# Compact air-driven slide, 80 mm stroke

**Who needs it and why**
- Plants that run their own assembly and handling machines need a short push-and-place movement that carries the tool on a guided table.
- Their own fitters repair it. A stopped station costs more than the slide, so this is a premium component, though price is still compared.

**Performance**
- Stroke 80 mm. Both end positions are set by hand, and the stroke can be shortened to 25 mm.
- Nominal thrust at 6 bar: 483 N out, 415 N back.
- Speed 0.8 m/s with the bare table. A payload of 15 kg may arrive at 0.25 m/s.
- The table bears 2,500 N straight down on a tool about 55 mm behind the slide's front face, at any position.
- Both ends are cushioned, at any stroke setting, and repeat within 0.4 mm.

**Fit**
- At most 115 mm wide, 70 mm high and 450 mm long at full stroke, adjusters included. Under 5 kg.
- Base, table and front face take M6 screws with 9 mm centring sleeves, spaced on a 24 mm grid.
- Air ports G1/8 to ISO 228, on the part that stands still.
- Room for 4 mm round proximity switches that report the end positions.

**Environment**
- Compressed air of 1 to 8 bar, class 7:4:4 to ISO 8573-1; 0 to 60 °C.
- No copper alloys and no PTFE anywhere.

**Repair**
- Seals and end cushions are changed with hand tools, without resetting the table's guide.

**Making it**
- 1,500 a year.
- The maker is a machine shop for pneumatic components. Tooling for this one size must pay back at that volume, and one fitter builds each slide.

# The design

## What the numbers ask for

**Thrust.** A 32 mm bore has 804 mm², which gives 483 N at 6 bar. A 12 mm rod leaves 691 mm², or 415 N. At 8 bar the outward thrust is 643 N. Lifting 15 kg and about 1.6 kg of moving parts takes 163 N, so even the weaker direction has 2.5 times what it needs at 6 bar; lifting that way takes at least 2.4 bar.

**Stopping.** 16.6 kg at 0.25 m/s carries 0.52 J. The bare table at 0.8 m/s carries 0.51 J, so one cushion suits both. The air keeps pushing while a buffer is squeezed by 1.8 mm, and on a slide that works downwards so does the weight: (643 + 163) × 0.0018 = 1.45 J. A buffer must therefore take 1.97 J. I design every stop part for a blow of 2,500 N.

**Overhang.** At full stroke the tool point lies 96.3 mm ahead of the middle of the guide. 2,500 N there makes 241 N m. This case sizes the guide.

## Fitting cylinder, guide and stops into 115 × 70

| Choice | Option | At the brief's limits | Result |
|---|---|---|---|
| Cylinder | Under the table, above the stops | 40 with walls + 29 stops + 12 table = 81 mm high | Too high |
| | Under the table, stops outside | 84 + 23 = 107 mm wide; the blow acts 54 mm off centre | Fits, but twists the guide |
| | Low on the right, stops under the table | 104 × 60 mm; forward blow 16 mm off centre | Chosen |
| Guide | Plain slideways | Bronze and PTFE liners are barred; needs running clearance | Out |
| | Size 15 recirculating carriages | 24 + 12 table + 29 stops + 10 floor = 75 mm high | Too high |
| | Two flat ball cages | Balls run in the table's own flanks | Chosen |
| Cushion | Air cushions in the cylinder | Work only at the piston's own end positions | Fail at a shortened stroke |
| | Hydraulic absorbers | Oil seals are one more wear part | Out |
| | Elastic buffers on screwed stops | Move with the stop | Chosen |

## A ball guide inside 12 mm of table

Each cage holds twelve 6 mm balls at 7 mm pitch. Half the 241 N m puts 120,300 × 38.5 / 7,007 = 661 N on an end ball, and the direct load adds 104 N. Through a 45° contact that is about 1,080 N. My fuller estimate, still to be tested, is 1,350 N. A contact bears 2,400 N.

The table is steel, because its flanks are raceways and because it overhangs. The tool point is 58 mm beyond the last ball, where a 52 × 12 mm section sags about 0.1 mm; aluminium would sag three times as much.

The right rail is the datum. It lies against the back of its slot and is screwed down by a foot under the table. The left rail is a gib: seven M4 set screws at ball height push it to preload, then four M3 screws from the base draw it down. Thin stops on the rails' front ends and the table's rear end put back a cage that has crept, at full stroke.

## Stops that move and stay put

Two equal M17 × 1 sleeves, 87 mm long, carry TPU buffers. One sits in the rear cover and meets the stop block under the table. The other sits in that block and meets a steel counter-stop in the housing's left wall. Both are turned from the rear with a 10 mm key.

The front sleeve travels 60 mm, so strokes from 80 down to 20 mm need no other change. A second seat for the counter-stop, 50 mm further back, serves the shortest strokes. The rear sleeve moves its end by 49 mm.

A wedge plate locks each sleeve. A buffer touches 2.5 mm before the piston reaches a cap, so a 1.8 mm squeeze leaves 0.7 mm.

The buffers' heads are 8 mm long. At 6 mm they would take 1.36 J in a 1.3 mm squeeze, 0.2 J less than a downward blow at 8 bar brings. The 8 mm head is 1,089 mm³ of TPU with a shear modulus of 20 MPa. Squeezed to 0.775 of its length, it takes 10 × (0.775² + 2 / 0.775 − 3) × 1,089 = 1,974 N mm, or 1.97 J, at about 2,420 N.

The forward blow bends the block's 7.3 mm tongue at 12.65 mm from its middle: 6 × 31,625 / (36.5 × 7.3²) = 98 MPa, plus 9 MPa direct and 12 MPa because it acts 7.75 mm beside the tongue's centre line. The root therefore has a 4 mm radius.

## Cylinder and air

The bore is finished directly in the housing. The switch slots leave 1.65 mm of wall at the cap seats; 0.8 × 16.5 / 1.65 = 8 MPa at 8 bar.

Both working ports are in the right side of the rear cover, so the hoses never move. Two axial ports offer another hose direction and are plugged. Rod-side air runs through a 5 mm passage in the housing. At 0.8 m/s the rod side moves 691 × 800 = 553 cm³/s, which is 28 m/s there.

A ring magnet on the piston works the switches. There is no wiring inside.

## From rod to table

The rod lies 47.7 mm from the guide's middle, so 643 N puts 31 N m into the yoke. Four M5 screws hold the yoke to the table's end, and a shelf under the table takes two M6. I estimate 71 N m at the rated blow, against 100 N m before the joint opens; this is to be tested. The rod's end has radial play in the yoke and is tightened last, so it centres itself.

## Materials and processes at 1,500 a year

I expect a profile die to pay at this volume and a casting die not to. The housing's long slots and air passage come free with the profile.

| Pieces | Material | Process |
|---|---|---|
| Housing, rear cover | Aluminium 6063-T6 | Extruded, milled, drilled, anodised |
| Yoke plate, stop block | Aluminium 6061-T6 | Extruded, milled, anodised |
| Table, guide rail, gib rail | Bearing steel 100Cr6 | Milled soft, raceways induction-hardened, ground |
| Piston, disc, both caps | Aluminium 6061-T6 | Turned |
| Piston rod | Stainless 303 | Turned, ground, polished |
| Stop sleeves | Stainless 303 | Turned, socket broached |
| Clamp plates | Aluminium 6061-T6 | Milled, anodised |
| Counter-stop | 42CrMo4 | Milled, hardened, contact face ground |
| Seat cover | Aluminium 5052-H32 | Laser-cut, tapped |
| Cage stops | Spring steel 301 | Laser-cut |
| Ball cages | Acetal | Moulded |
| Buffers | TPU | Moulded |
| Wear ring | Acetal | Turned |

Balls, HNBR seals, the plastic rod bush, magnet, circlip, plugs, dowels and screws are bought.

## Building and repairing it

1. Fit both rails from the front, the gib set back.
2. Fit the rod cap and circlip from the front, then piston and rear cap from behind.
3. Slide in the table with its stop block, then the greased cages. Set the preload.
4. Add counter-stop, rear cover, yoke and sleeves.

Buffers come out with their sleeves. For the piston seals, the fitter takes out the rod screw, the cover and the rear cap, and draws the piston out backwards; yoke and guide stay. A fitting sleeve protects the rod seal from the spanner flats on the way back in. The rod seal needs the yoke off too. At full stroke its two shelf screws stand clear of the housing, 28 mm above the base, where a shortened key undoes them from below.

## Check against the brief

| Target | Verdict |
|---|---|
| Stroke 80, down to 25 mm | Met: 80 to 20 mm by thread alone |
| 483 N out, 415 N back | Met, nominal, before seal friction |
| 0.8 m/s bare | To be tested |
| 15 kg at 0.25 m/s | To be tested before release, level and downwards: the worst blow, downwards at 8 bar, is 1.97 J. A buffer is estimated to take it at 2,420 N, only 3% below the 2,500 N that the stop parts are designed for. Force and squeeze must also be worked out for TPU at 0 and 60 °C, and the buffer resized if either is too great |
| 2,500 N on the tool | To be tested; the worst ball is calculated at little over half its limit |
| Cushioned, within 0.4 mm | To be tested at steady pressure. From 1 to 8 bar the thrust shifts the end by about 0.5 mm; if the buyer, yet to be asked, wants 0.4 mm across that range, the stops need a hard face and, so that 1 bar still reaches it, hydraulic absorbers in place of the buffers |
| 115 × 70 × 450 mm | Met: 104 × 60 × 403 mm |
| Under 5 kg | Met: 4.23 kg |
| M6 and sleeves, G1/8, switches | Met: M6 with 9 mm recesses at 24 mm, four G1/8 ports, two 4.5 mm slots for 4 mm switches |
| 1 to 8 bar, air class, 0 to 60 °C | To be tested, at 1 bar and hot above all |
| No copper alloys, no PTFE | To be confirmed by the bush's maker: it is ordered with a PTFE-free solid lubricant. Grease and thread locker must be PTFE-free too |
| Repair without resetting the guide | Met: no repair above loosens the gib or its set screws |
| Price, tooling payback, one fitter | Not costed: quotes for dies and moulds, and a timed trial build, are needed |

Weak spots that stay open:
- Across 73 mm the housing outgrows the steel by 0.034 mm over 40 K, which can use up the preload. Hot stations need the gib set warm. Play at 60 °C and preload at 0 °C must be worked out; the gib may need sprung set screws.
- Any tool lowers the permitted speed: with 3 kg it is about 0.47 m/s.
- 119 MPa in the tongue at every rated blow is high for aluminium in fatigue and needs an endurance test. A fatigue sum with the root's notch comes first; if it fails, the block must be steel.
- The yoke closes to less than 2.5 mm from the housing at full thrust, so the machine must guard it. The buyer has yet to confirm that guard.

The gravest: nothing holds a vertical load when the air is vented, so it can drop on a fitter's hand. The instructions therefore bar vertical work unless the machine itself holds the load with the air off. The buyer must still say whether it can; if not, the slide needs a rod lock.

design.py (build123d, millimetres) builds the pieces and their assembly, and ends with product, the parts list, where each made piece names the folder of its shop programs. Its other words: bodies: what moves as one, the first standing still; joins: how the copies of a body hold; joints: a tree, each at 0 in the pose drawn; after: joints that move first; holds_by: the pair that keeps a setting, or hand, or load; stops: copies that meet at the end of a range; couples: gears, screws, belts and cables; cables: drawn only; order: each copy with the way it comes from, and how far; show: about six seconds of the product at work; stands: false if it is held, hung or bolted down; mounted: what a wall, door or bench holds; carries: the load of its use; yearly: how many are made in a year; spec: the ratings, loads, sizes and flows of such a product; drives: what moves each axis; tools: tool points with their payload. Part 1 of 2:

FILE: design.py
"""Pneumatic mini slide, 32 mm bore, 80 mm stroke, on a ball cage guide.

The table travels along +y. x runs from the housing's left face, y from the cover's rear face, z from the base.
"""
import math
from collections import namedtuple

from build123d import *


# Threads: major diameter, pitch, tap drill, clearance hole
Thread = namedtuple("Thread", "d pitch drill clear")
M3 = Thread(3, 0.5, 2.5, 3.4)
M4 = Thread(4, 0.7, 3.3, 4.5)
M5 = Thread(5, 0.8, 4.2, 5.5)
M6 = Thread(6, 1, 5, 6.6)
M8 = Thread(8, 1.25, 6.8, 8.1)
M17 = Thread(17, 1, 16, None)
G18 = Thread(9.728, 0.907, 8.8, None)  # G1/8 to ISO 228
RUN_OUT = 2  # pitches of drilled hole under a blind thread
POINT = 140  # of the drills
LEAD_IN = 0.3  # chamfer on holes and edges

# Travel
STROKE = 80
REAR_SETTING, FRONT_SETTING = 49, 60  # travel of the stop sleeves in their threads
COARSE_STEP = 50  # between the counter-stop's two seats; the thread overlaps it, for 110 in all
END_GAP = 2.5  # left between hard faces when a buffer touches; the rated blow squeezes the buffer by 1.8, its cushion

# Outline
WIDTH = 104
HEIGHT = 60
TOP = 59.2  # of housing, cover and yoke
SHOULDERS = 84.4  # width of the upper part
MID = SHOULDERS / 2  # the table's centre line
LEDGE = 28.6
INSET = 0.8  # cover and yoke stand so far inside the housing
EDGE_R = 0.7
COVER_L = 48
HOUSING_L = 183
YOKE_L = 20
TABLE_Y = COVER_L + END_GAP
YOKE_Y = COVER_L + HOUSING_L + END_GAP

# Cylinder
BORE_AT = (76.5, 20)
BORE = 32
BARREL_R = 24.5
SEAT_D, SEAT_BEVEL = 33, 0.5  # of both caps
REAR_SEAT_L, SEAL_LEAD = 6.2, 15  # the rear seat ends in a cone of this angle, which leads the piston's lips into the bore
SEAL_SLOPE = math.tan(math.radians(SEAL_LEAD))
SLOT_ANGLES = (36, 57)  # sensor slots, round the bore
SLOT_W, SLOT_NECK = 4.5, 3.8  # C-slot for 4 mm round proximity switches
SLOT_CENTRE_R, SLOT_SHOULDER_R = 20.4, 21.9
CLIP_GROOVE, CLIP_SLOT, CLIP_T = 34.7, 1.3, 1.2  # DIN 472 33 x 1.2
CLIP_LEAD = 30  # chamfer on the groove's inner edge, for the rod cap's O-ring

# Guide
# A ball contact bears 2400 N (4200 MPa). At full stroke the worst one takes 1350 N from 2500 N on the tool point, and 540 N from the rated blow.
TABLE_W, TABLE_T, TABLE_L = 60.5, 12, HOUSING_L
WAIST, BRIM_T, BRIM_ROOT_R = 52, 2.2, 0.5  # the table's width between its raceways, and the brim that roofs them
UNDERSIDE = HEIGHT - TABLE_T
BALL_Z = 53.2
BALL_D, BALL_PITCH, BALLS = 6, 7, 12
RACE_GAP = 2.2  # between table and rail
RACE_R, CONTACT = 3.2, 45  # gothic arch: the radius of both flanks, and the angle at which a ball touches them
RACE_RELIEF = (2, 2.3)  # width and depth of the round run-out for the grinding wheel
RACE_HARD = 3.6  # the raceways are hardened to this depth behind their faces, short of the threads
RACE_MOUTH, RACE_LEAD = 7.2, 30  # cone that leads the balls in at the front ends
BALL_X = (WAIST + RACE_GAP) / 2  # from the centre line
RAIL_X = WAIST / 2 + RACE_GAP  # a rail's face, from the centre line
RAIL_W, RAIL_L, RAIL_TOP = 8.5, 179, 57.2
RAIL_ROOM = 0.3  # over both rails, and behind the gib rail
ROOF = RAIL_TOP + RAIL_ROOM  # underside of the housing's lips
RAIL_HOLE_X = 5.6  # threads in a rail, from its face
# The guide rail, on the right, is the datum: it lies against the back of its slot, and its foot is screwed down under the table
RAIL_FLOOR, FOOT_W, FOOT_TOP = 42.5, 24, UNDERSIDE - 0.7
FOOT_ROOT_R = 1
FOOT_SCREW_X, FOOT_SCREW_YS = 61.5, [77 + 36 * i for i in range(5)]
FOOT_BORE, FOOT_SCREW_L, FOOT_THREAD = (8, 2.4), 10, 8.7
# The gib rail, on the left, is pushed to the preload by set screws, and then drawn down by screws from the base
GIB_FLOOR = RAIL_TOP - RAIL_W
GIB_SCREW_X, GIB_SCREW_YS = MID - RAIL_X - RAIL_HOLE_X, [73 + 48 * i for i in range(4)]
GIB_BORE, GIB_HOLE, GIB_SCREW_L = (6.5, 31), 3.6, 25  # the hole lets the rail shift
SET_SCREW_L = 5  # one beside each hole of the table
CAGE_L, CAGE_H, CAGE_T = 90, 8.4, 1.8
POCKET_D = 6.1  # spherical, so that its rims keep the ball
CAGE_Y = TABLE_Y + (TABLE_L - END_GAP + STROKE) / 2 - STROKE / 2
# Flat stops at the table's rear end and the rails' front ends push a cage that has crept back into place
CAGE_STOP = (10.3, 8.3, 1.5, 0.8)  # length, height, thickness, corner radius
CAGE_STOP_REACH = RAIL_HOLE_X + RACE_GAP - 0.3  # from its screw to its tip
CAGE_STOP_HOLE, CAGE_STOP_SCREW_L, CAGE_STOP_THREAD = 3.2, 6, 5.3
CAGE_STOP_ROOM = 3.5  # along y, for a stop and its screw's head
TABLE_STOP_X = WAIST / 2 - RAIL_HOLE_X  # screws of the table's stops, from the centre line
STOP_POCKET_X, STOP_POCKET_R = 14, 3  # their pockets begin so far from the centre line
RAIL_Y = COVER_L + HOUSING_L - CAGE_STOP_ROOM - RAIL_L
SIDE_GROOVE = (1.5, 1)  # radius and depth, in the housing
COVER_GROOVE = (2.5, 1.45)  # the same, in the cover
LIP_GAP, LIP_BEVEL = 0.35, 0.7  # beside the table

# Mounting holes, in table and base; the recesses take 9 mm centring sleeves (9 H7)
GRID = 24
ROW = [77 + GRID * i for i in range(7)]
ROW_PLAIN, ROW_TAPPED = ROW[2:5], ROW[:2] + ROW[5:]
CENTRING_D, CENTRING_DEPTH = 9, 2.6
ACCESS_D = 12  # lets a mounting screw down through the table
ROW_BEVELS = (1, 0.8)  # on the table's tapped and plain holes
MOUNT_BORE = (11, 7)  # counterbore in the channel's floor
YOKE_HOLES = [(MID + i * GRID / 2, 26 + k * GRID / 2) for i in (-1, 1) for k in (-1, 1)]

# Stops
REAR_STOP_AT, REAR_CLAMP_ANGLE = (44.3, 46.9), 9.5
FRONT_STOP_AT, FRONT_CLAMP_ANGLE = (26, 31.7), -7.5
SLEEVE_L, SLEEVE_BEVEL, SLEEVE_TIP_BEVEL = 87, 2, 0.8
SLEEVE_HEX, SLEEVE_HEX_DEPTH = 10.1, 9  # socket to ISO 4762 for a 10 mm key to ISO 2936
SLEEVE_PILOT, SLEEVE_PILOT_DEPTH, SLEEVE_MOUTH = 10.3, 11, 12.2
STOP_MOUTH = 0.65  # chamfer on the sleeves' holes
STOP_LEAD = (17.1, 4.5)  # plain lead before their thread
# A buffer's head is polyurethane of 98 Shore A (shear modulus 20 MPa), free to bulge: squeezed by the cushion it takes 1.97 J, at 2420 N
BUFFER_D, BUFFER_HEAD, BUFFER_BEVEL = 13.5, 8, 0.4
BUFFER_SEAT, BUFFER_TIGHT = (8, 5), 0.1  # for its stem: diameter, depth
BUFFER_BEAD = (8.8, 2.2, 1)  # keeps the buffer in its sleeve: diameter, height, lead-in
BUFFER_GROOVE = (9, 1.8, 0.5)  # for the bead: diameter, width, height over the seat's floor
BUFFER_VENT = 3  # lets the air out of the blind seat
BLOCK_Y = 26
REAR_SLEEVE_Y = BLOCK_Y - BUFFER_HEAD - SLEEVE_L
FRONT_SLEEVE_Y = -35
CLAMP_W, CLAMP_POCKET_W, CLAMP_REACH = 14.4, 14.6, 17.5
CLAMP_T = 8  # depth of its pocket
CLAMP_TOE = 5.7  # the plate begins so far from the sleeve's axis
CLAMP_RAMP, CLAMP_FLOOR = 30, 10.5  # the pocket narrows at this angle to a floor of this width
CLAMP_LIFT, CLAMP_SLACK = 0.8, 0.5  # the plate stands clear of the floor and of the ramp's sides
CLAMP_BORE = (9.5, 4.5)
CLAMP_OFFSET = 0.15  # the plate's hole lies so far beyond its screw, so that the wedge can travel
CLAMP_SCREW_L, CLAMP_THREAD = 16, 15
BLOCK_R, BLOCK_LEFT, BLOCK_RIGHT, BLOCK_CORNER = 11.5, 15.5, 52, 4
BLOCK_TOP, BLOCK_TOP_R = 55, 1.5
BLOCK_REBATE = (17.5, 6, 2.5)  # at its upper left: x, depth, corner radius
BLOCK_GAP = 0.2  # the dowel places the block and takes the blows; its shoulder stands off the table's end and only clocks it
BLOCK_HEAD = TABLE_Y - BLOCK_Y - BLOCK_GAP  # the part behind the table
BLOCK_BODY, BLOCK_L, TONGUE_Z = 28, 47, 40.7
TONGUE_ROOT_R = 4  # every forward blow bends the tongue here; the fillet stays clear of the counter-stop's post
BLOCK_FIX_Y, BLOCK_SCREW_X, BLOCK_DOWEL_X = 65, (23.5, 45.5), 34.5
BLOCK_BORE, BLOCK_SCREW_L, BLOCK_THREAD = (10, 3), 10, 7.2
BLOCK_DOWEL_D = 6
CHANNEL_R, CHANNEL_RIGHT, CHANNEL_CORNER = 12.5, 53.5, 3
CHANNEL_FLOOR = FRONT_STOP_AT[1] - CHANNEL_R
STOP_FACE_Y = FRONT_SLEEVE_Y + SLEEVE_L + BUFFER_HEAD + STROKE
POST = (14, 16, 3)  # the counter-stop's post: length along y, height, corner radius
POST_REACH, POST_PLAY, POST_BEVEL = 34.5, 0.16, 0.5  # the play lies behind the post, which bears on its window's front wall
POST_FLAT, POST_SHANK, POST_ROOT_R = 2.5, 13.5, 1  # beyond its shank the post is cut back, so that the buffer meets a flat of its full height
LUG = (31, 20, 6)  # its flange: length, height, corner radius
LUG_T, LUG_OFFSET, LUG_SCREW, LUG_PLAY = 4, 5.5, 14, 0.4  # offset and screw from the post's middle
SEAT_YS = [STOP_FACE_Y - POST_FLAT + POST[0] / 2 - step for step in (0, COARSE_STEP)]
SUNK_HEAD = 9  # countersink for ISO 10642 M4
PULL_THREAD = 8  # M4 on the post's axis: the seat screw goes in here as a handle

# Rear cover
COVER_LEDGE, SLOPE_FOOT, SLOPE_HEAD = 28.3, 92.5, 37.5
WINDOW_X, WINDOW_Z = (13.2, 53.2), (18, 43.6)
WINDOW_R, WINDOW_CORNER, WINDOW_BOSS_R, WINDOW_SCREW_R = 12.5, 1, 12, 10
BLOCK_ROOM_Z, BLOCK_ROOM_R = (WINDOW_Z[0], 56), 4.5  # pocket for the stop block, 0.9 or more clear of it all round
BLOCK_ROOM_Y = BLOCK_Y - END_GAP
PANEL_W, PANEL_Y, PANEL_GROOVE = 56.7, 28.7, 1.7  # V-groove round the panel on top: its centre line and depth
COVER_SCREWS = [(8.5, 8.5), (WIDTH - 8.5, 8.5), (60.8, 34.7)]
COVER_BORE, COVER_SCREW_L, COVER_THREAD = (12, 6.8), 55, 16
COVER_DOWELS = [(45, 7.5), (7, 42)]  # the first goes into a round hole, the second into a slot that points at it
DOWEL_LINE = math.degrees(math.atan2(COVER_DOWELS[0][1] - COVER_DOWELS[1][1], COVER_DOWELS[0][0] - COVER_DOWELS[1][0]))
DOWEL_D, DOWEL_L, DOWEL_IN = 4, 12, 7  # pressed in so far
DOWEL_SPARE, DOWEL_TIGHT = 1, 0.02  # reamed depth under a dowel; the hole that it is pressed into is so much smaller
DOWEL_PLAY, DOWEL_SLOT_L = 0.03, 5  # on the side that slips over it
DOWEL_SLIP = (DOWEL_D + DOWEL_PLAY, DOWEL_L - DOWEL_IN + DOWEL_SPARE)  # width and depth

# Air ways
PORT_OUT_AT, PORT_BACK_AT = (78.5, 25), (59.5, 12.5)  # axial ports: table out, table back
SIDE_PORT_YS, SIDE_PORT_Z = (15, 35), 19.5
PORT_THREAD = 9.5
AIR_D = 5
CROSS_ANGLE, CROSS_PIVOT = 13, 96  # slanted drillings cross the side ports' axes at this x
PASSAGE_AT = (55.5, 10)  # along the housing, to the rod side
CROSS_PAST = 1.5  # a drilling ends so far from the axis of the hole that it meets
PLUG_BALL_D, PLUG_BALL_SEAT, PLUG_BALL_DEPTH, PLUG_BALL_REAMED = 6, 5.95, 3.5, 7
BIG_RING, BIG_RING_SEAT = (18, 2), (22.2, 1.55)  # face O-rings (bore, cord) and their recesses
SMALL_RING, SMALL_RING_SEAT = (7, 1.5), (10.2, 1.15)
PLUG_D, PLUG_HEAD, PLUG_L, PLUG_HEX = 17, 4, 7.5, 6
PLUG_RING, PLUG_RING_DEPTH = (11, 1.5), 1.15

# Piston, rod and caps
ROD_D, ROD_PLAY = 12, 0.05
STUD_L, STUD_PLAIN, STUD_BEVEL = 15, 2.2, 0.9
ROD_THREAD, ROD_BEVEL = 12, (0.6, 2)
ROD_FLATS, ROD_FLATS_L, ROD_FLATS_FROM_END = 10, 8, 4  # for a spanner
ROD_SEAT = (13, 2)  # in the yoke, with radial float
ROD_BORE, ROD_SCREW_L = (14, 9), 20
PISTON_D, PISTON_L, PISTON_THREAD = 31.4, 21, 14
SEAL_GROOVES, SEAL_GROOVE_W, SEAL_GROOVE_D = (2, 8), 4, 24
SPIGOT_D, SPIGOT_L = 17.9, 5.2
MAGNET = (28, 18, 5)
WEAR_RING = (BORE - 0.2, 28.1, 5)  # it grows by 0.11 more than the bore at 60 C
DISC_D, DISC_T = 30.5, 3
CAP_D, CAP_EDGE = SEAT_D - 0.06, 0.2
CAP_RING, CAP_GROOVE_D, CAP_GROOVE_W = (29, 2), 29.7, 2.7
REAR_CAP_L, REAR_CAP_HOLE = 8, 12
REAR_CAP_RING_Z = (REAR_CAP_L - CAP_GROOVE_W) / 2
NOSE_D, NOSE_L, ROD_CAP_L, ROD_CAP_RING_Z = 23, 6, 26, 11
BUSH_D, BUSH_L, BUSH_FLANGE, BUSH_T = 14, 12, 20, 1
BUSH_TIGHT = 0.08  # the bush is sold so much over its H7 seat
GLAND_D, GLAND_Z, GLAND_W, GLAND_MOUTH = 20, 17, 6.5, 16  # groove of the rod seal
PISTON_Y = COVER_L + REAR_CAP_L + END_GAP
ROD_Y = PISTON_Y + PISTON_L + DISC_T  # its shoulder
ROD_L = YOKE_Y + ROD_SEAT[1] - ROD_Y
ROD_CAP_Y = ROD_Y + STROKE + END_GAP + BUSH_T
CROSS_HOLE_Y = ROD_CAP_Y + NOSE_L / 2
CLIP_Y = ROD_CAP_Y + ROD_CAP_L

# Yoke
YOKE_ROOT_R = 4.5  # inside corners of its outline
YOKE_FIX_Z = 53
YOKE_SCREW_X = [MID + dx for dx in (-19, -8, 8, 19)]
YOKE_BORE, YOKE_SCREW_L, YOKE_THREAD = (9.5, 5.5), 25, 12
FLANGE_THREAD = 15
# A shelf of the yoke is screwed up under the table: with the end screws the joint stays shut to 100 N m, against 71 N m of the rated blow
SHELF_X, SHELF_L = 34.2, 42  # its middle and length
SHELF = (35, 14, 1.5)  # width, thickness, corner radius
SHELF_ROOT_R, SHELF_BEVEL, TABLE_BEVEL = 1, 0.8, 1.2  # the table's lower front edge clears the root
SHELF_Z = UNDERSIDE - SHELF[1]
SHELF_SCREWS = [(SHELF_X + dx, (ROW[-1] + ROW[-2]) / 2) for dx in (-10.5, 10.5)]
SHELF_SCREW_L, SHELF_THREAD, SHELF_ACCESS = 20, 7.5, 11  # screw and driver come through holes in the base
SHELF_DOWEL_Y = 196  # the dowel runs into an open slot and places the yoke sideways
SHELF_SLOT_L = 2 * (SHELF_DOWEL_Y - YOKE_Y + SHELF_L) + DOWEL_SLOT_L  # half of it lies in the shelf

LOW = (Align.MIN, Align.MIN)
UP = (Align.CENTER, Align.CENTER, Align.MIN)


def polar(centre, radius, angle):
    return centre[0] + radius * math.cos(math.radians(angle)), centre[1] + radius * math.sin(math.radians(angle))


def rear(at, y=0, turn=0):
    """A place at (x, z) whose own z points to the rear."""
    return Pos(at[0], y, at[1]) * Rot(90, 0, 0) * Rot(0, 0, turn)


def front(at, y=0, turn=0):
    return Pos(at[0], y, at[1]) * Rot(-90, 0, 0) * Rot(0, 0, turn)


def left(x, y, z):
    return Pos(x, y, z) * Rot(0, -90, 0)


def right(x, y, z):
    return Pos(x, y, z) * Rot(0, 90, 0)


def below(x, y, z):
    return Pos(x, y, z) * Rot(180, 0, 0)


def cross_drilling(side):
    """Where the slanted drilling of a side port starts, its direction and its depth; side 0 drives the table out."""
    slope = math.radians(CROSS_ANGLE) * (1, -1)[side]
    start = (WIDTH - INSET, SIDE_PORT_YS[side], SIDE_PORT_Z - (WIDTH - INSET - CROSS_PIVOT) * math.tan(slope))
    depth = (start[0] - (PORT_OUT_AT, PASSAGE_AT)[side][0]) / math.cos(slope) + CROSS_PAST
    return start, (-math.cos(slope), 0, math.sin(slope)), depth


def corners(sketch, *spots):
    """The sketch's vertices nearest to these points."""
    return [sketch.vertices().sort_by_distance((*spot, 0))[0] for spot in spots]


class Bore(BasePartObject):
    """A hole down -z in steps of (diameter, depth), with a chamfered mouth; it ends flat or in the drill's point."""

    def __init__(self, *steps, mouth=LEAD_IN, point=None):
        outline, z = [(0, 0), (steps[0][0] / 2 + mouth, 0)], -mouth
        for d, depth in steps:
            outline += [(d / 2, z), (d / 2, -depth)]
            z = -depth
        outline.append((0, z - (steps[-1][0] / 2 / math.tan(math.radians(point / 2)) if point else 0)))
        with BuildPart() as tool:
            with BuildSketch(Plane.XZ):
                Polygon(*dict.fromkeys(outline), align=None)
            revolve(axis=Axis.Z)
        super().__init__(tool.part, mode=Mode.SUBTRACT)


class Tapped(Bore):
    """A blind thread, with the drilled hole under it."""

    def __init__(self, thread, depth, mouth=LEAD_IN):
        super().__init__((thread.d, depth), (thread.drill, depth + RUN_OUT * thread.pitch), mouth=mouth, point=POINT)


class Reamed(Bore):
    """A blind reamed hole, with the drilled hole under it."""

    def __init__(self, d, depth):
        super().__init__((d, depth), (pilot(d), depth + 1), point=POINT)


class Funnel(BasePartObject):
    """A cone down -z that narrows from one diameter to another, at this angle to its axis."""

    def __init__(self, wide, narrow, angle):
        depth = (wide - narrow) / 2 / math.tan(math.radians(angle))
        with BuildPart() as tool:
            with BuildSketch(Plane.XZ):
                Polygon((0, 0), (wide / 2, 0), (narrow / 2, -depth), (0, -depth), align=None)
            revolve(axis=Axis.Z)
        super().__init__(tool.part, mode=Mode.SUBTRACT)


class DowelSlot(BasePartObject):
    """A blind slot along x and down -z that slips over a dowel, with a chamfered mouth."""

    def __init__(self, length):
        with BuildPart() as tool:
            with BuildSketch():
                SlotOverall(length, DOWEL_SLIP[0])
            extrude(amount=-DOWEL_SLIP[1])
            with BuildSketch():
                SlotOverall(length + 2 * LEAD_IN, DOWEL_SLIP[0] + 2 * LEAD_IN)
            extrude(amount=-2 * LEAD_IN, taper=45)
        super().__init__(tool.part, mode=Mode.SUBTRACT)


def pilot(d):
    """The drill before a reamer."""
    return round(d - 0.2, 1)


class HexSocket(BasePartObject):
    """A hexagon socket down -z, on a drilled pilot with a chamfered mouth."""

    def __init__(self, flats, depth):
        with BuildPart() as tool:
            with BuildSketch():
                RegularPolygon(flats / 2, 6, major_radius=False)
            extrude(amount=-depth)
            with BuildSketch(Plane.XZ):
                Polygon((0, 0), (0.6 * flats, 0), (0.49 * flats, -0.11 * flats), (0.49 * flats, -depth), (0, -depth - 0.2 * flats), align=None)
            revolve(axis=Axis.Z)
        super().__init__(tool.part, mode=Mode.SUBTRACT)


# Sections, drawn in (x, z)

def barrel_outline(inset, ledge, root):
    """Base, shoulders and the round barrel between them."""
    with BuildSketch() as outline:
        with Locations(BORE_AT):
            Circle(BARREL_R - inset)
        with Locations((0, BORE_AT[1])):
            Rectangle(WIDTH, TOP, align=LOW, mode=Mode.INTERSECT)
        with Locations((inset, inset)):
            Rectangle(WIDTH - 2 * inset, ledge - inset, align=LOW)
            Rectangle(SHOULDERS - 2 * inset, TOP - inset, align=LOW)
        roots = corners(outline, polar(BORE_AT, BARREL_R, 20), polar(BORE_AT, BARREL_R, 70))
        edges = [(v.X, v.Y) for v in outline.vertices() if v not in roots]
        fillet(roots, root)
        fillet(corners(outline, *edges), EDGE_R)
    return outline.sketch


def housing_section(stock=0):
    """With stock, the profile as it is extruded."""
    with BuildSketch() as section:
        add(barrel_outline(0, LEDGE, EDGE_R))
        if stock:
            with Locations((1, -stock)):
                Rectangle(WIDTH - 2, stock, align=LOW)
        # Channel for the stop block, and the opening for the table
        channel_left, lip = FRONT_STOP_AT[0] - CHANNEL_R, TABLE_W / 2 + LIP_GAP
        with BuildSketch(mode=Mode.SUBTRACT) as channel:
            with Locations((channel_left, CHANNEL_FLOOR)):
                Rectangle(CHANNEL_RIGHT - channel_left, TOP, align=LOW)
            fillet(corners(channel, (channel_left, CHANNEL_FLOOR)), CHANNEL_R)
            fillet(corners(channel, (CHANNEL_RIGHT, CHANNEL_FLOOR)), CHANNEL_CORNER)
            with Locations((MID - lip, BALL_Z)):
                Rectangle(2 * lip, TOP, align=LOW)
        chamfer(corners(section, (MID - lip, TOP), (MID + lip, TOP)), LIP_BEVEL)
        # Slots for the rails, and the grooves outside them
        for floor, reach, side in ((GIB_FLOOR, RAIL_X + RAIL_W + RAIL_ROOM, Align.MAX), (RAIL_FLOOR, RAIL_X + RAIL_W, Align.MIN)):
            with Locations((MID, floor + stock)):
                Rectangle(reach - stock, ROOF - floor - 2 * stock, align=(side, Align.MIN), mode=Mode.SUBTRACT)
        fillet(corners(section, (channel_left, GIB_FLOOR), (CHANNEL_RIGHT, RAIL_FLOOR)), LEAD_IN + stock)
        with Locations((MID, BALL_Z)):
            with GridLocations(SHOULDERS + 2 * (SIDE_GROOVE[0] - SIDE_GROOVE[1]), 0, 2, 1):
                Circle(SIDE_GROOVE[0], mode=Mode.SUBTRACT)
        # Cylinder bore and sensor slots
        with Locations(BORE_AT):
            Circle(BORE / 2 - stock, mode=Mode.SUBTRACT)
        with Locations(*[Pos(*polar(BORE_AT, SLOT_CENTRE_R, angle)) * Rot(0, 0, angle) for angle in SLOT_ANGLES]):
            with Locations((SLOT_SHOULDER_R - SLOT_CENTRE_R, 0)):
                Rectangle(SLOT_W, SLOT_NECK, align=(Align.MIN, Align.CENTER), mode=Mode.SUBTRACT)
            add(slot_floor(), mode=Mode.SUBTRACT)
        with Locations(PASSAGE_AT):
            Circle(AIR_D / 2, mode=Mode.SUBTRACT)
    return section.sketch


def slot_floor():
    """The round-bottomed part of a sensor slot, open toward +x."""
    shoulder, half = SLOT_SHOULDER_R - SLOT_CENTRE_R, SLOT_W / 2
    with BuildSketch() as floor:
        with BuildLine():
            Polyline((0, -half), (shoulder, -half), (shoulder, half), (0, half))
            CenterArc((0, 0), half, 90, 180)
        make_face()
    return floor.sketch


def cover_section():
    (x0, x1), (z0, z1), boss_foot = WINDOW_X, WINDOW_Z, REAR_STOP_AT[1] - WINDOW_BOSS_R
    with BuildSketch() as window:
        with Locations((x0, z0)):
            Rectangle(x1 - x0, z1 - z0, align=LOW)
        with Locations(REAR_STOP_AT):
            Circle(WINDOW_BOSS_R, mode=Mode.SUBTRACT)
        with Locations((REAR_STOP_AT[0], boss_foot)):
            Rectangle(WIDTH, TOP, align=LOW, mode=Mode.SUBTRACT)
        with Locations(COVER_SCREWS[2]):
            Circle(WINDOW_SCREW_R, mode=Mode.SUBTRACT)
        fillet(corners(window, (x0, z0)), WINDOW_R)
        fillet(corners(window, (x0, z1), (REAR_STOP_AT[0] - WINDOW_BOSS_R, z1), (COVER_SCREWS[2][0] - WINDOW_SCREW_R, boss_foot), (x1, (z0 + z1) / 2 - 3), (x1, z0)), WINDOW_CORNER)
    with BuildSketch() as section:
        Polygon((INSET, INSET), (WIDTH - INSET, INSET), (WIDTH - INSET, COVER_LEDGE), (SLOPE_FOOT, COVER_LEDGE),
                (SHOULDERS - INSET, SLOPE_HEAD), (SHOULDERS - INSET, TOP), (INSET, TOP), align=None)
        fillet(section.vertices(), EDGE_R)
        with Locations((MID, BALL_Z)):
            with GridLocations(SHOULDERS + 2 * (COVER_GROOVE[0] - COVER_GROOVE[1] - INSET), 0, 2, 1):
                Circle(COVER_GROOVE[0], mode=Mode.SUBTRACT)
        add(window.sketch, mode=Mode.SUBTRACT)
    return section.sketch


def yoke_section():
    return barrel_outline(INSET, COVER_LEDGE, YOKE_ROOT_R)


def block_section():
    x, z = FRONT_STOP_AT
    with BuildSketch() as section:
        Polygon((x, z - BLOCK_R), (BLOCK_RIGHT, z - BLOCK_R), (BLOCK_RIGHT, BLOCK_TOP), (BLOCK_LEFT, BLOCK_TOP), (BLOCK_LEFT, z), align=None)
        with Locations(FRONT_STOP_AT):
            Circle(BLOCK_R)
        fillet(corners(section, (BLOCK_RIGHT, z - BLOCK_R), (BLOCK_RIGHT, BLOCK_TOP)), BLOCK_CORNER)
        fillet(corners(section, (BLOCK_LEFT, BLOCK_TOP)), BLOCK_TOP_R)
    return section.sketch


def arch_centre(flank):
    """Of a raceway's upper (1) or lower (-1) flank, from the ball line on its face."""
    return polar((-RACE_GAP / 2, 0), BALL_D / 2 - RACE_R, flank * CONTACT)


def raceway():
    """A gothic arch with its run-out, cut toward +x from a face at x = 0."""
    with BuildSketch() as groove:
        with Locations(arch_centre(1)):
            Circle(RACE_R)
        with Locations(arch_centre(-1)):
            Circle(RACE_R, mode=Mode.INTERSECT)
        SlotOverall(2 * RACE_RELIEF[1], RACE_RELIEF[0])
    return groove.sketch


def clamp_shape(width, slack=0):
    """A slot from the sleeve's axis along x, down -z, that narrows in a ramp. With slack, only the ramp's far end keeps its place."""
    with BuildPart() as shape:
        with BuildSketch():
            with Locations((CLAMP_REACH / 2, 0)):
                SlotCenterToCenter(CLAMP_REACH, width)
        extrude(amount=-CLAMP_T)
        with BuildSketch():
            with Locations(((CLAMP_REACH + slack) / 2, 0)):
                SlotCenterToCenter(CLAMP_REACH + slack, CLAMP_FLOOR - 2 * slack + 2 * CLAMP_T * math.tan(math.radians(CLAMP_RAMP)))
        extrude(amount=-CLAMP_T, taper=CLAMP_RAMP, mode=Mode.INTERSECT)
    return shape.part


# Made pieces

def make_housing():
    with BuildPart() as housing:
        with BuildSketch(Plane.XZ):
            add(housing_section())
        extrude(amount=-HOUSING_L)
        # Rear end: cap seat, cover screws, dowels
        with Locations(rear(BORE_AT)):
            Bore((SEAT_D, REAR_SEAT_L), mouth=SEAT_BEVEL)
        with Locations(rear(BORE_AT, REAR_SEAT_L)):
            Funnel(SEAT_D, BORE, SEAL_LEAD)
        with Locations(*[rear(at) for at in COVER_SCREWS]):
            Tapped(M6, COVER_THREAD)
        with Locations(*[rear(at) for at in COVER_DOWELS]):
            Reamed(DOWEL_D - DOWEL_TIGHT, DOWEL_IN + DOWEL_SPARE)
        # Front end: seat of the rod cap, circlip groove, seat of the passage's ball
        with Locations(front(BORE_AT, HOUSING_L)):
            Bore((SEAT_D, COVER_L + HOUSING_L - ROD_CAP_Y - NOSE_L), mouth=SEAT_BEVEL)
        with Locations(front(BORE_AT, CLIP_Y - COVER_L)):
            Cylinder(CLIP_GROOVE / 2, CLIP_SLOT, align=UP, mode=Mode.SUBTRACT)
            Funnel(SEAT_D + 2 * SEAT_BEVEL, SEAT_D, CLIP_LEAD)
        with Locations(front(PASSAGE_AT, HOUSING_L)):
            Reamed(PLUG_BALL_SEAT, PLUG_BALL_REAMED)
        # Cross drilling from the right side, through the bore into the passage
        with Locations(right(WIDTH, CROSS_HOLE_Y - COVER_L, PASSAGE_AT[1])):
            Bore((AIR_D, WIDTH - PASSAGE_AT[0] - CROSS_PAST), point=POINT)
            Reamed(PLUG_BALL_SEAT, PLUG_BALL_REAMED)
        # Mounting holes
        with Locations(*[below(MID, y - COVER_L, 0) for y in ROW_PLAIN]):
            Bore((CENTRING_D, CENTRING_DEPTH), (M6.clear, CHANNEL_FLOOR))
        with Locations(*[below(MID, y - COVER_L, 0) for y in ROW_TAPPED]):
            Bore((CENTRING_D, CENTRING_DEPTH), (M6.d, CHANNEL_FLOOR))
        with Locations(*[(MID, y - COVER_L, CHANNEL_FLOOR) for y in ROW_PLAIN]):
            Bore(MOUNT_BORE, mouth=0)
        # Screws of both rails, and the way to the yoke's shelf
        with Locations(*[(FOOT_SCREW_X, y - COVER_L, RAIL_FLOOR) for y in FOOT_SCREW_YS]):
            Tapped(M4, FOOT_THREAD)
        with Locations(*[below(GIB_SCREW_X, y - COVER_L, 0) for y in GIB_SCREW_YS]):
            Bore(GIB_BORE, (GIB_HOLE, BALL_Z))
        with Locations(*[left(0, y - COVER_L, BALL_Z) for y in ROW]):
            Bore((M4.d, GIB_SCREW_X), mouth=0)
        with Locations(*[below(x, y - COVER_L, 0) for x, y in SHELF_SCREWS]):
            Bore((SHELF_ACCESS, SHELF_Z))
        # Two seats for the counter-stop in the left wall
        seats = [(y - COVER_L, FRONT_STOP_AT[1]) for y in SEAT_YS]
        with BuildSketch(Plane.YZ):
            with Locations(*[(y + LUG_OFFSET, z) for y, z in seats]):
                RectangleRounded(LUG[0] + LUG_PLAY, LUG[1] + LUG_PLAY, LUG[2] + LUG_PLAY / 2)
        extrude(amount=LUG_T, mode=Mode.SUBTRACT)
        with BuildSketch(Plane.YZ):
            with Locations(*[(y - POST_PLAY / 2, z) for y, z in seats]):
                RectangleRounded(POST[0] + POST_PLAY, POST[1] + POST_PLAY, POST[2])
        extrude(amount=FRONT_STOP_AT[0], mode=Mode.SUBTRACT)
        with Locations(*[left(LUG_T, y + LUG_SCREW, z) for y, z in seats]):
            Bore((M4.d, FRONT_STOP_AT[0]))
    return housing.part


def make_rear_cover():
    with BuildPart() as cover:
        with BuildSketch(Plane.XZ):
            add(cover_section())
        extrude(amount=-COVER_L)
        # Panel on top, inside a V-groove that is open toward the table
        with BuildSketch(Plane.XY.offset(TOP)):
            with Locations((MID, PANEL_Y - PANEL_GROOVE)):
                RectangleRounded(PANEL_W + 2 * PANEL_GROOVE, COVER_L, PANEL_GROOVE, align=(Align.CENTER, Align.MIN))
        groove = extrude(amount=-(PANEL_GROOVE - 0.05), taper=45, mode=Mode.PRIVATE)
        with BuildSketch(Plane.XY.offset(TOP - PANEL_GROOVE)):
            with Locations((MID, PANEL_Y)):
                Rectangle(PANEL_W, COVER_L, align=(Align.CENTER, Align.MIN))
        panel = extrude(amount=2 * PANEL_GROOVE, taper=45, mode=Mode.PRIVATE)
        add(groove - panel, mode=Mode.SUBTRACT)
        # Room for the stop block
        with BuildSketch(Plane.XZ.offset(-COVER_L)) as room:
            with Locations((WINDOW_X[0], BLOCK_ROOM_Z[0])):
                Rectangle(WINDOW_X[1] - WINDOW_X[0], BLOCK_ROOM_Z[1] - BLOCK_ROOM_Z[0], align=LOW)
            fillet(corners(room, (WINDOW_X[0], BLOCK_ROOM_Z[0])), WINDOW_R)
            fillet(corners(room, (WINDOW_X[1], BLOCK_ROOM_Z[0]), *[(x, BLOCK_ROOM_Z[1]) for x in WINDOW_X]), BLOCK_ROOM_R)
        extrude(amount=COVER_L - BLOCK_ROOM_Y, mode=Mode.SUBTRACT)
        # Rear stop and its clamp
        with Locations(rear(REAR_STOP_AT)):
            Bore(STOP_LEAD, (M17.d, BLOCK_ROOM_Y), mouth=STOP_MOUTH)
        with Locations(rear(REAR_STOP_AT, 0, REAR_CLAMP_ANGLE)):
            add(clamp_shape(CLAMP_POCKET_W), mode=Mode.SUBTRACT)
        with Locations(rear(REAR_CLAMP_AT, CLAMP_T)):
            Tapped(M6, CLAMP_THREAD)
        # Screws and dowels
        with Locations(*[rear(at) for at in COVER_SCREWS]):
            Bore(COVER_BORE, (M6.clear, COVER_L), mouth=0)
        with Locations(front(COVER_DOWELS[0], COVER_L)):
            Reamed(*DOWEL_SLIP)
        with Locations(front(COVER_DOWELS[1], COVER_L, -DOWEL_LINE)):
            DowelSlot(DOWEL_SLOT_L)
        # Four G1/8 ports and the drillings between them
        with Locations(rear(PORT_OUT_AT), rear(PORT_BACK_AT), *[right(WIDTH - INSET, y, SIDE_PORT_Z) for y in SIDE_PORT_YS]):
            Tapped(G18, PORT_THREAD)
        with Locations(rear(PORT_OUT_AT)):
            Bore((AIR_D, COVER_L))
        with Locations(rear(PORT_BACK_AT)):
            Bore((AIR_D, SIDE_PORT_YS[1] + CROSS_PAST), point=POINT)
        with Locations(front(PASSAGE_AT, COVER_L)):
            Bore(SMALL_RING_SEAT, (AIR_D, COVER_L - SIDE_PORT_YS[1] + CROSS_PAST), mouth=0, point=POINT)
        with Locations(front(BORE_AT, COVER_L)):
            Bore(BIG_RING_SEAT, mouth=0)
        for side in (0, 1):
            start, way, depth = cross_drilling(side)
            with Locations(Plane(start, z_dir=-Vector(way))):
                Bore((AIR_D, depth), mouth=0, point=118)
    return cover.part


def make_yoke_plate():
    with BuildPart() as yoke:
        with BuildSketch(Plane.XZ):
            add(yoke_section())
        extrude(amount=-YOKE_L)
        # Shelf under the table
        with BuildSketch(Plane.XZ):
            with Locations((SHELF_X, SHELF_Z)):
                RectangleRounded(*SHELF, align=(Align.CENTER, Align.MIN))
        extrude(amount=SHELF_L)
        fillet(yoke.faces().filter_by_position(Axis.Y, 0, 0)[0].inner_wires()[0].edges(), SHELF_ROOT_R)
        chamfer(yoke.faces().sort_by(Axis.Y)[0].edges(), SHELF_BEVEL)
        with Locations(*[(x, y - YOKE_Y, UNDERSIDE) for x, y in SHELF_SCREWS]):
            Bore((M6.clear, SHELF[1]))
        with Locations(Pos(SHELF_X, -SHELF_L, UNDERSIDE) * Rot(0, 0, 90)):
            DowelSlot(SHELF_SLOT_L)
        # Screws into the table's end
        with Locations(*[front((x, YOKE_FIX_Z), YOKE_L) for x in YOKE_SCREW_X]):
            Bore(YOKE_BORE, (M5.clear, YOKE_L), mouth=0)
        # Rod coupling
        with Locations(front(BORE_AT, YOKE_L)):
            Bore(ROD_BORE, (M6.clear, YOKE_L))
        with Locations(rear(BORE_AT)):
            Bore(ROD_SEAT)
        # Tool flange
        with Locations(*[front(at, YOKE_L) for at in YOKE_HOLES]):
            Bore((CENTRING_D, CENTRING_DEPTH))
            Tapped(M6, FLANGE_THREAD)
    return yoke.part


def make_table():
    """Its origin lies on the centre line, at the rear end of the underside."""
    race_z = BALL_Z - UNDERSIDE
    with BuildPart() as table:
        with BuildSketch(Plane.XZ) as section:
            Rectangle(WAIST, TABLE_T, align=(Align.CENTER, Align.MIN))
            with Locations((0, TABLE_T)):
                Rectangle(TABLE_W, BRIM_T, align=(Align.CENTER, Align.MAX))
            chamfer(corners(section, (-WAIST / 2, 0), (WAIST / 2, 0), (-TABLE_W / 2, TABLE_T), (TABLE_W / 2, TABLE_T)), LEAD_IN)
            fillet(corners(section, *[(side * WAIST / 2, TABLE_T - BRIM_T) for side in (-1, 1)]), BRIM_ROOT_R)
            with Locations(Pos(-WAIST / 2, race_z), Pos(WAIST / 2, race_z) * Rot(0, 0, 180)):
                add(raceway(), mode=Mode.SUBTRACT)
        extrude(amount=-TABLE_L)
        with Locations(*[front((side * BALL_X, race_z), TABLE_L) for side in (-1, 1)]):
            Funnel(RACE_MOUTH, BALL_D, RACE_LEAD)
        with BuildSketch(Plane.YZ):
            Polygon((TABLE_L - TABLE_BEVEL, 0), (TABLE_L, 0), (TABLE_L, TABLE_BEVEL), align=None)
        extrude(amount=WAIST, both=True, mode=Mode.SUBTRACT)
        # The row of holes
        with Locations(*[(0, y - TABLE_Y, TABLE_T) for y in ROW_TAPPED]):
            Bore((CENTRING_D, CENTRING_DEPTH), (M6.d, TABLE_T), mouth=ROW_BEVELS[0])
        with Locations(*[(0, y - TABLE_Y, TABLE_T) for y in ROW_PLAIN]):
            Bore((ACCESS_D, TABLE_T), mouth=ROW_BEVELS[1])
        # Stop block and yoke
        with Locations(*[below(x - MID, BLOCK_FIX_Y - TABLE_Y, 0) for x in BLOCK_SCREW_X]):
            Tapped(M5, BLOCK_THREAD)
        with Locations(below(BLOCK_DOWEL_X - MID, BLOCK_FIX_Y - TABLE_Y, 0)):
            Reamed(BLOCK_DOWEL_D - DOWEL_TIGHT, DOWEL_IN + DOWEL_SPARE)
        with Locations(*[front((x - MID, YOKE_FIX_Z - UNDERSIDE), TABLE_L) for x in YOKE_SCREW_X]):
            Tapped(M5, YOKE_THREAD)
        with Locations(*[below(x - MID, y - TABLE_Y, 0) for x, y in SHELF_SCREWS]):
            Tapped(M6, SHELF_THREAD)
        with Locations(below(SHELF_X - MID, SHELF_DOWEL_Y - TABLE_Y, 0)):
            Reamed(DOWEL_D - DOWEL_TIGHT, DOWEL_IN + DOWEL_SPARE)
        # Pockets and threads for the cage stops
        with BuildSketch():
            with GridLocations(2 * STOP_POCKET_X + WAIST, 0, 2, 1):
                RectangleRounded(WAIST, 2 * CAGE_STOP_ROOM, STOP_POCKET_R)
        extrude(amount=ROOF - UNDERSIDE, mode=Mode.SUBTRACT)
        with Locations(*[rear((side * TABLE_STOP_X, race_z), CAGE_STOP_ROOM) for side in (-1, 1)]):
            Tapped(M3, CAGE_STOP_THREAD)
    return table.part


def rail_bar(section, side):
    """A rail from its section: its face lies at x = 0 and its back toward this side; z = 0 is the ball line."""
    with BuildPart() as rail:
        with BuildSketch(Plane.XZ):
            add(section)
            with Locations(Rot(0, 0, 90 - 90 * side)):
                add(raceway(), mode=Mode.SUBTRACT)
        extrude(amount=-RAIL_L)
        with Locations(front((-side * RACE_GAP / 2, 0), RAIL_L)):
            Funnel(RACE_MOUTH, BALL_D, RACE_LEAD)
        with Locations(front((side * RAIL_HOLE_X, 0), RAIL_L)):
            Tapped(M3, CAGE_STOP_THREAD)
    return rail.part


def make_guide_rail():
    floor, foot, top = RAIL_FLOOR - BALL_Z, FOOT_TOP - BALL_Z, RAIL_TOP - BALL_Z
    with BuildSketch() as section:
        Polygon((RAIL_W - FOOT_W, floor), (RAIL_W, floor), (RAIL_W, top), (0, top), (0, foot), (RAIL_W - FOOT_W, foot), align=None)
        chamfer(corners(section, (RAIL_W - FOOT_W, floor), (RAIL_W, floor), (RAIL_W, top), (0, top)), LEAD_IN)
        fillet(corners(section, (0, foot)), FOOT_ROOT_R)
    with BuildPart() as rail:
        add(rail_bar(section.sketch, 1))
        with Locations(*[(FOOT_SCREW_X - MID - RAIL_X, y - RAIL_Y, foot) for y in FOOT_SCREW_YS]):
            Bore(FOOT_BORE, (M4.clear, foot - floor), mouth=0)
    return rail.part


def make_gib_rail():
    with BuildSketch() as section:
        with Locations((-RAIL_W, GIB_FLOOR - BALL_Z)):
            Rectangle(RAIL_W, RAIL_TOP - GIB_FLOOR, align=LOW)
        chamfer(section.vertices(), LEAD_IN)
    with BuildPart() as rail:
        add(rail_bar(section.sketch, -1))
        with Locations(*[below(-RAIL_HOLE_X, y - RAIL_Y, GIB_FLOOR - BALL_Z) for y in GIB_SCREW_YS]):
            Bore((M3.d, RAIL_TOP - GIB_FLOOR))
    return rail.part


def make_ball_cage():
    with BuildPart() as cage:
        with BuildSketch():
            RectangleRounded(CAGE_H, CAGE_L, 0.5)
        extrude(amount=CAGE_T / 2, both=True)
        with GridLocations(0, BALL_PITCH, 1, BALLS):
            Sphere(POCKET_D / 2, mode=Mode.SUBTRACT)
    return cage.part


def make_cage_stop():
    """Its screw is the z axis, and its tip points to +x."""
    length, height, thickness, radius = CAGE_STOP
    with BuildPart() as stop:
        with BuildSketch():
            with Locations((CAGE_STOP_REACH - length / 2, 0)):
                RectangleRounded(length, height, radius)
            Circle(CAGE_STOP_HOLE / 2, mode=Mode.SUBTRACT)
        extrude(amount=thickness)
    return stop.part


def make_stop_block():
    """Its rear face lies at y = 0."""
    rebate_x, rebate_depth, rebate_r = BLOCK_REBATE
    with BuildPart() as block:
        with BuildSketch(Plane.XZ):
            add(block_section())
        extrude(amount=-BLOCK_L)
        # The head stands behind the table, the tongue lies under it
        with BuildSketch(Plane.YZ) as steps:
            with Locations((BLOCK_HEAD, UNDERSIDE)):
                Rectangle(BLOCK_L, TOP, align=LOW)
            with Locations((BLOCK_BODY, 0)):
                Rectangle(BLOCK_L, TONGUE_Z, align=LOW)
            fillet(corners(steps, (BLOCK_BODY, TONGUE_Z)), TONGUE_ROOT_R)
        extrude(amount=WIDTH, mode=Mode.SUBTRACT)
        with BuildSketch(Plane.XZ) as rebate:
            with Locations((0, FRONT_STOP_AT[1] + 2)):
                Rectangle(rebate_x, TOP, align=LOW)
            with Locations(FRONT_STOP_AT):
                Circle(BLOCK_R, mode=Mode.SUBTRACT)
            fillet(corners(rebate, (rebate_x, TONGUE_Z)), rebate_r)
        extrude(amount=-rebate_depth, mode=Mode.SUBTRACT)
        # Front stop and its clamp
        with Locations(rear(FRONT_STOP_AT)):
            Bore(STOP_LEAD, (M17.d, BLOCK_BODY + TONGUE_ROOT_R), mouth=STOP_MOUTH)
        with Locations(rear(FRONT_STOP_AT, 0, FRONT_CLAMP_ANGLE)):
            add(clamp_shape(CLAMP_POCKET_W), mode=Mode.SUBTRACT)
        with Locations(rear(FRONT_CLAMP_AT, CLAMP_T)):
            Tapped(M6, CLAMP_THREAD)
        # Screws and dowel to the table
        with Locations(*[below(x, BLOCK_FIX_Y - BLOCK_Y, TONGUE_Z) for x in BLOCK_SCREW_X]):
            Bore(BLOCK_BORE, (M5.clear, UNDERSIDE - TONGUE_Z), mouth=0)
        with Locations((BLOCK_DOWEL_X, BLOCK_FIX_Y - BLOCK_Y, UNDERSIDE)):
            Bore((BLOCK_DOWEL_D - DOWEL_TIGHT, UNDERSIDE - TONGUE_Z))
    return block.part


def make_stop_sleeve():
    """Threaded from end to end; the socket is at z = 0, the tip at +z."""
    r = M17.d / 2
    with BuildPart() as sleeve:
        with BuildSketch(Plane.XZ):
            Polygon((0, 0), (r - SLEEVE_BEVEL, 0), (r, SLEEVE_BEVEL), (r, SLEEVE_L - SLEEVE_TIP_BEVEL), (r - SLEEVE_TIP_BEVEL, SLEEVE_L), (0, SLEEVE_L), align=None)
        revolve(axis=Axis.Z)
        with Locations(below(0, 0, 0)):
            Bore((SLEEVE_PILOT, SLEEVE_PILOT_DEPTH), mouth=(SLEEVE_MOUTH - SLEEVE_PILOT) / 2, point=POINT)
        with BuildSketch():
            RegularPolygon(SLEEVE_HEX / 2, 6, major_radius=False)
        extrude(amount=SLEEVE_HEX_DEPTH, mode=Mode.SUBTRACT)
        with Locations((0, 0, SLEEVE_L)):
            Bore(BUFFER_SEAT, mouth=SEAT_BEVEL)
        with Locations((0, 0, SLEEVE_L - BUFFER_SEAT[1] + BUFFER_GROOVE[2])):
            Cylinder(BUFFER_GROOVE[0] / 2, BUFFER_GROOVE[1], align=UP, mode=Mode.SUBTRACT)
    return sleeve.part


def make_buffer():
    """The head stands on z = 0, the sleeve's tip; the stem points to -z."""
    r, stem, bead, vent, foot = BUFFER_D / 2, (BUFFER_SEAT[0] + BUFFER_TIGHT) / 2, BUFFER_BEAD[0] / 2, BUFFER_VENT / 2, -BUFFER_SEAT[1]
    with BuildPart() as buffer:
        with BuildSketch(Plane.XZ):
            Polygon((vent, foot), (bead - BUFFER_BEAD[2], foot), (bead, foot + BUFFER_BEAD[2]), (bead, foot + BUFFER_BEAD[1]), (stem, foot + BUFFER_BEAD[1]),
                    (stem, 0), (r, 0), (r, BUFFER_HEAD - BUFFER_BEVEL), (r - BUFFER_BEVEL, BUFFER_HEAD), (vent, BUFFER_HEAD), align=None)
        revolve(axis=Axis.Z)
    return buffer.part


def make_clamp_plate():
    """A wedge: its screw draws it down the pocket's ramp, which drives its hollow end against the sleeve. The sleeve's axis is z."""
    with BuildPart() as plate:
        add(clamp_shape(CLAMP_W, CLAMP_SLACK))
        with BuildSketch():
            with Locations((CLAMP_TOE, 0)):
                Rectangle(CLAMP_REACH, 2 * CLAMP_W, align=(Align.MAX, Align.CENTER))
            Circle(M17.d / 2)
        extrude(amount=-CLAMP_T, mode=Mode.SUBTRACT)
        split(bisect_by=Plane.XY.offset(CLAMP_LIFT - CLAMP_T))
        with Locations((CLAMP_REACH + CLAMP_OFFSET, 0)):
            Bore(CLAMP_BORE, (M6.clear, CLAMP_T), mouth=0)
    return plate.part


def seat_flange():
    """Its outer face is z = 0; x runs along the housing from the middle of the post."""
    with BuildPart() as plate:
        with BuildSketch():
            with Locations((LUG_OFFSET, 0)):
                RectangleRounded(*LUG)
        extrude(amount=-LUG_T)
        with Locations((LUG_SCREW, 0)):
            Bore((M4.clear, LUG_T), mouth=(SUNK_HEAD - M4.clear) / 2)
    return plate.part


def make_seat_cover():
    with BuildPart() as plate:
        add(seat_flange())
        Bore((M4.d, LUG_T))
    return plate.part


def make_counter_stop():
    """A post on a flange that is shaped like the seat cover; the buffer meets the flat on the post's -x side."""
    with BuildPart() as stop:
        add(seat_flange())
        with BuildSketch():
            RectangleRounded(*POST)
        extrude(amount=-POST_REACH)
        chamfer(stop.faces().sort_by(Axis.Z)[0].edges(), POST_BEVEL)
        with BuildSketch(Plane.XZ):
            with Locations((POST_FLAT - POST[0] / 2, -POST_SHANK)):
                RectangleRounded(POST[0], POST_REACH, POST_ROOT_R, align=(Align.MAX, Align.MAX))
        extrude(amount=POST[1], both=True, mode=Mode.SUBTRACT)
        Tapped(M4, PULL_THREAD)
    return stop.part


def make_piston_rod():
    """The shoulder is z = 0, the stud points to -z."""
    r, stud = (ROD_D - ROD_PLAY) / 2, M8.d / 2
    with BuildPart() as rod:
        with BuildSketch(Plane.XZ):
            Polygon((0, -STUD_L), (stud - STUD_BEVEL, -STUD_L), (stud, STUD_BEVEL - STUD_L), (stud, 0), (r - LEAD_IN, 0), (r, LEAD_IN),
                    (r, ROD_L - ROD_BEVEL[1]), (r - ROD_BEVEL[0], ROD_L), (0, ROD_L), align=None)
        revolve(axis=Axis.Z)
        with Locations((0, 0, ROD_L)):
            Tapped(M6, ROD_THREAD)
        with Locations((0, 0, ROD_L - ROD_FLATS_FROM_END - ROD_FLATS_L)):
            with GridLocations(ROD_FLATS + ROD_D, 0, 2, 1):
                Box(ROD_D, ROD_D, ROD_FLATS_L, align=UP, mode=Mode.SUBTRACT)
    return rod.part


def grooves(starts, width, floor_d):
    """Ring grooves from the outside, as a section to revolve about z."""
    with BuildSketch(Plane.XZ) as section:
        with Locations(*[(floor_d / 2, z) for z in starts]):
            Rectangle(BORE, width, align=LOW)
    return section.sketch

def make_piston():
    r, spigot, step = PISTON_D / 2, SPIGOT_D / 2, PISTON_L - SPIGOT_L
    with BuildPart() as piston:
        with BuildSketch(Plane.XZ):
            Polygon((0, 0), (r - LEAD_IN, 0), (r, LEAD_IN), (r, step - LEAD_IN), (r - LEAD_IN, step), (spigot, step),
                    (spigot, PISTON_L - LEAD_IN), (spigot - LEAD_IN, PISTON_L), (0, PISTON_L), align=None)
        revolve(axis=Axis.Z)
        revolve(grooves(SEAL_GROOVES, SEAL_GROOVE_W, SEAL_GROOVE_D).faces(), axis=Axis.Z, mode=Mode.SUBTRACT)
        with Locations((0, 0, PISTON_L)):
            Tapped(M8, PISTON_THREAD)
    return piston.part


def ring(outer, inner, length, edge=LEAD_IN):
    with BuildPart() as part:
        with BuildSketch():
            Circle(outer / 2)
            Circle(inner / 2, mode=Mode.SUBTRACT)
        extrude(amount=length)
        chamfer(part.edges().filter_by(GeomType.CIRCLE), edge)
    return part.part


def make_piston_disc():
    return ring(DISC_D, M8.clear, DISC_T)


def make_wear_ring():
    return ring(*WEAR_RING)


def make_rear_cap():
    """The cover holds it at z = 0; its nose follows the bore's lead-in cone, 0.1 short of seating on it."""
    r, hole, nose = CAP_D / 2, REAR_CAP_HOLE / 2, CAP_D / 2 - (REAR_CAP_L - REAR_SEAT_L) * SEAL_SLOPE
    with BuildPart() as cap:
        with BuildSketch(Plane.XZ):
            Polygon((hole, CAP_EDGE), (hole + CAP_EDGE, 0), (r - CAP_EDGE, 0), (r, CAP_EDGE), (r, REAR_SEAT_L), (nose, REAR_CAP_L),
                    (hole + CAP_EDGE, REAR_CAP_L), (hole, REAR_CAP_L - CAP_EDGE), align=None)
        revolve(axis=Axis.Z)
        revolve(grooves([REAR_CAP_RING_Z], CAP_GROOVE_W, CAP_GROOVE_D).faces(), axis=Axis.Z, mode=Mode.SUBTRACT)
    return cap.part


def make_rod_cap():
    """The nose, round which the air comes in, is at z = 0."""
    r, nose = CAP_D / 2, NOSE_D / 2
    with BuildPart() as cap:
        with BuildSketch(Plane.XZ):
            Polygon((0, 0), (nose - LEAD_IN, 0), (nose, LEAD_IN), (nose, NOSE_L), (r - CAP_EDGE, NOSE_L), (r, NOSE_L + CAP_EDGE),
                    (r, ROD_CAP_L - CAP_EDGE), (r - CAP_EDGE, ROD_CAP_L), (0, ROD_CAP_L), align=None)
        revolve(axis=Axis.Z)
        revolve(grooves([ROD_CAP_RING_Z], CAP_GROOVE_W, CAP_GROOVE_D).faces(), axis=Axis.Z, mode=Mode.SUBTRACT)
        with Locations(below(0, 0, 0)):
            Bore((BUSH_D, ROD_CAP_L))
        with Locations((0, 0, ROD_CAP_L)):
            Bore((GLAND_MOUTH, ROD_CAP_L - GLAND_Z))
        with Locations((0, 0, GLAND_Z)):
            Cylinder(GLAND_D / 2, GLAND_W, align=UP, mode=Mode.SUBTRACT)
    return cap.part


# Bought pieces

def make_cap_screw(d, length, head_d, head_h, flats, bevel):
    with BuildPart() as screw:
        Cylinder(head_d / 2, head_h, align=UP)
        chamfer(screw.faces().sort_by(Axis.Z)[-1].edges(), bevel)
        with Locations((0, 0, -length)):
            Cylinder(d / 2, length, align=UP)
        chamfer(screw.faces().sort_by(Axis.Z)[0].edges(), 0.1 * d)
        with Locations((0, 0, head_h)):
            HexSocket(flats, 0.55 * head_h)
    return screw.part


def make_button_screw(d, length, flats):
    """ISO 7380"""
    head_r, head_h, crown = 0.95 * d, 0.55 * d, (0.44 * d, 0.55 * d)
    with BuildPart() as screw:
        with BuildSketch(Plane.XZ):
            with BuildLine():
                Polyline(crown, (0, head_h), (0, -length), (0.4 * d, -length), (d / 2, 0.1 * d - length), (d / 2, 0), (head_r, 0), (head_r, 0.08 * d))
                RadiusArc((head_r, 0.08 * d), crown, -d)
            make_face()
        revolve(axis=Axis.Z)
        with Locations((0, 0, head_h)):
            HexSocket(flats, 0.34 * d)
    return screw.part


def make_set_screw():
    """ISO 4026 M4, flat point; its top is z = 0."""
    with BuildPart() as screw:
        Cylinder(M4.d / 2, SET_SCREW_L, align=(Align.CENTER, Align.CENTER, Align.MAX))
        chamfer(screw.faces().sort_by(Axis.Z)[0].edges(), 0.5)
        HexSocket(2, 2)
    return screw.part


def make_sunk_screw():
    """ISO 10642 M4 x 12"""
    with BuildPart() as screw:
        with BuildSketch(Plane.XZ):
            Polygon((0, 0), (0, -12), (1.6, -12), (2, -11.6), (2, -2.48), (4.48, 0), align=None)
        revolve(axis=Axis.Z)
        HexSocket(2.5, 1.8)
    return screw.part


def make_port_plug():
    """G1/8, with a groove for its O-ring under the collar."""
    r, stem = PLUG_D / 2, G18.d / 2
    with BuildPart() as plug:
        with BuildSketch(Plane.XZ):
            Polygon((0, -PLUG_L), (stem - 0.6, -PLUG_L), (stem, 0.6 - PLUG_L), (stem, 0), (PLUG_RING[0] / 2 - 0.3, 0), (PLUG_RING[0] / 2 - 0.3, PLUG_RING_DEPTH),
                    (PLUG_RING[0] / 2 + PLUG_RING[1] + 0.2, PLUG_RING_DEPTH), (PLUG_RING[0] / 2 + PLUG_RING[1] + 0.2, 0), (r, 0), (r, PLUG_HEAD), (0, PLUG_HEAD), align=None)
        revolve(axis=Axis.Z)
        fillet(plug.faces().sort_by(Axis.Z)[-1].edges(), 0.8)
        with Locations((0, 0, PLUG_HEAD)):
            HexSocket(PLUG_HEX, 5)
    return plug.part


def make_dowel(d):
    with BuildPart() as dowel:
        Cylinder(d / 2, DOWEL_L, align=UP)
        chamfer(dowel.edges().filter_by(GeomType.CIRCLE), 0.1 * d)
    return dowel.part


def make_ball(d):
    with BuildPart() as ball:
        Sphere(d / 2)
    return ball.part


def make_o_ring(bore, cord):
    with BuildPart() as o_ring:
        Torus((bore + cord) / 2, cord / 2)
    return o_ring.part


def turned(*outline):
    with BuildPart() as part:
        with BuildSketch(Plane.XZ):
            Polygon(*outline, align=None)
        revolve(axis=Axis.Z)
    return part.part


def make_piston_seal():
    """U-cup 32 x 24 x 3.5; the heel is at z = 0, and the lips are drawn as they stand before fitting."""
    return turned((12.1, 0), (15.7, 0), (15.7, 1.2), (16.3, 3.1), (15.6, 3.5), (14.3, 1.6), (13.7, 1.6), (12.6, 3.5), (11.8, 3.2), (12.1, 1.2))


def make_rod_seal():
    """Rod seal and wiper 12 x 20 x 9; the sealing lips are at z = 0, the wiper at +z."""
    return turned((5.7, 0.7), (6.5, 0.2), (7.7, 3), (8.3, 3), (9.5, 0.2), (10.3, 0.7), (9.9, 3.5), (9.9, GLAND_W), (7.8, GLAND_W),
                  (7.1, 8.5), (5.8, 9), (6.5, 6.8), (6.15, 6.2), (6.15, 3.5))


def make_rod_bush():
    """The flange's underside is z = 0."""
    bore, seat = ROD_D / 2, (BUSH_D + BUSH_TIGHT) / 2
    return turned((bore, BUSH_T - BUSH_L), (seat - 0.45, BUSH_T - BUSH_L), (seat, BUSH_T - BUSH_L + 0.8), (seat, 0), (BUSH_FLANGE / 2, 0),
                  (BUSH_FLANGE / 2, BUSH_T), (bore + LEAD_IN, BUSH_T), (bore, BUSH_T - LEAD_IN))


def make_circlip():
    """DIN 472 33 x 1.2, as it lies in its groove."""
    outer, width, gap, eye = CLIP_GROOVE / 2, 3.3, 6.6, 2.5
    eyes = [polar((0, 0), outer - 2.9, -90 + side * 24) for side in (-1, 1)]
    with BuildPart() as clip:
        with BuildSketch():
            Circle(outer)
            with Locations((0, -0.2 * width)):
                Circle(outer - 0.8 * width, mode=Mode.SUBTRACT)
            with Locations(*eyes):
                Circle(eye)
                Circle(eye / 2, mode=Mode.SUBTRACT)
            Rectangle(gap, 2 * outer, align=(Align.CENTER, Align.MAX), mode=Mode.SUBTRACT)
        extrude(amount=CLIP_T)
    return clip.part
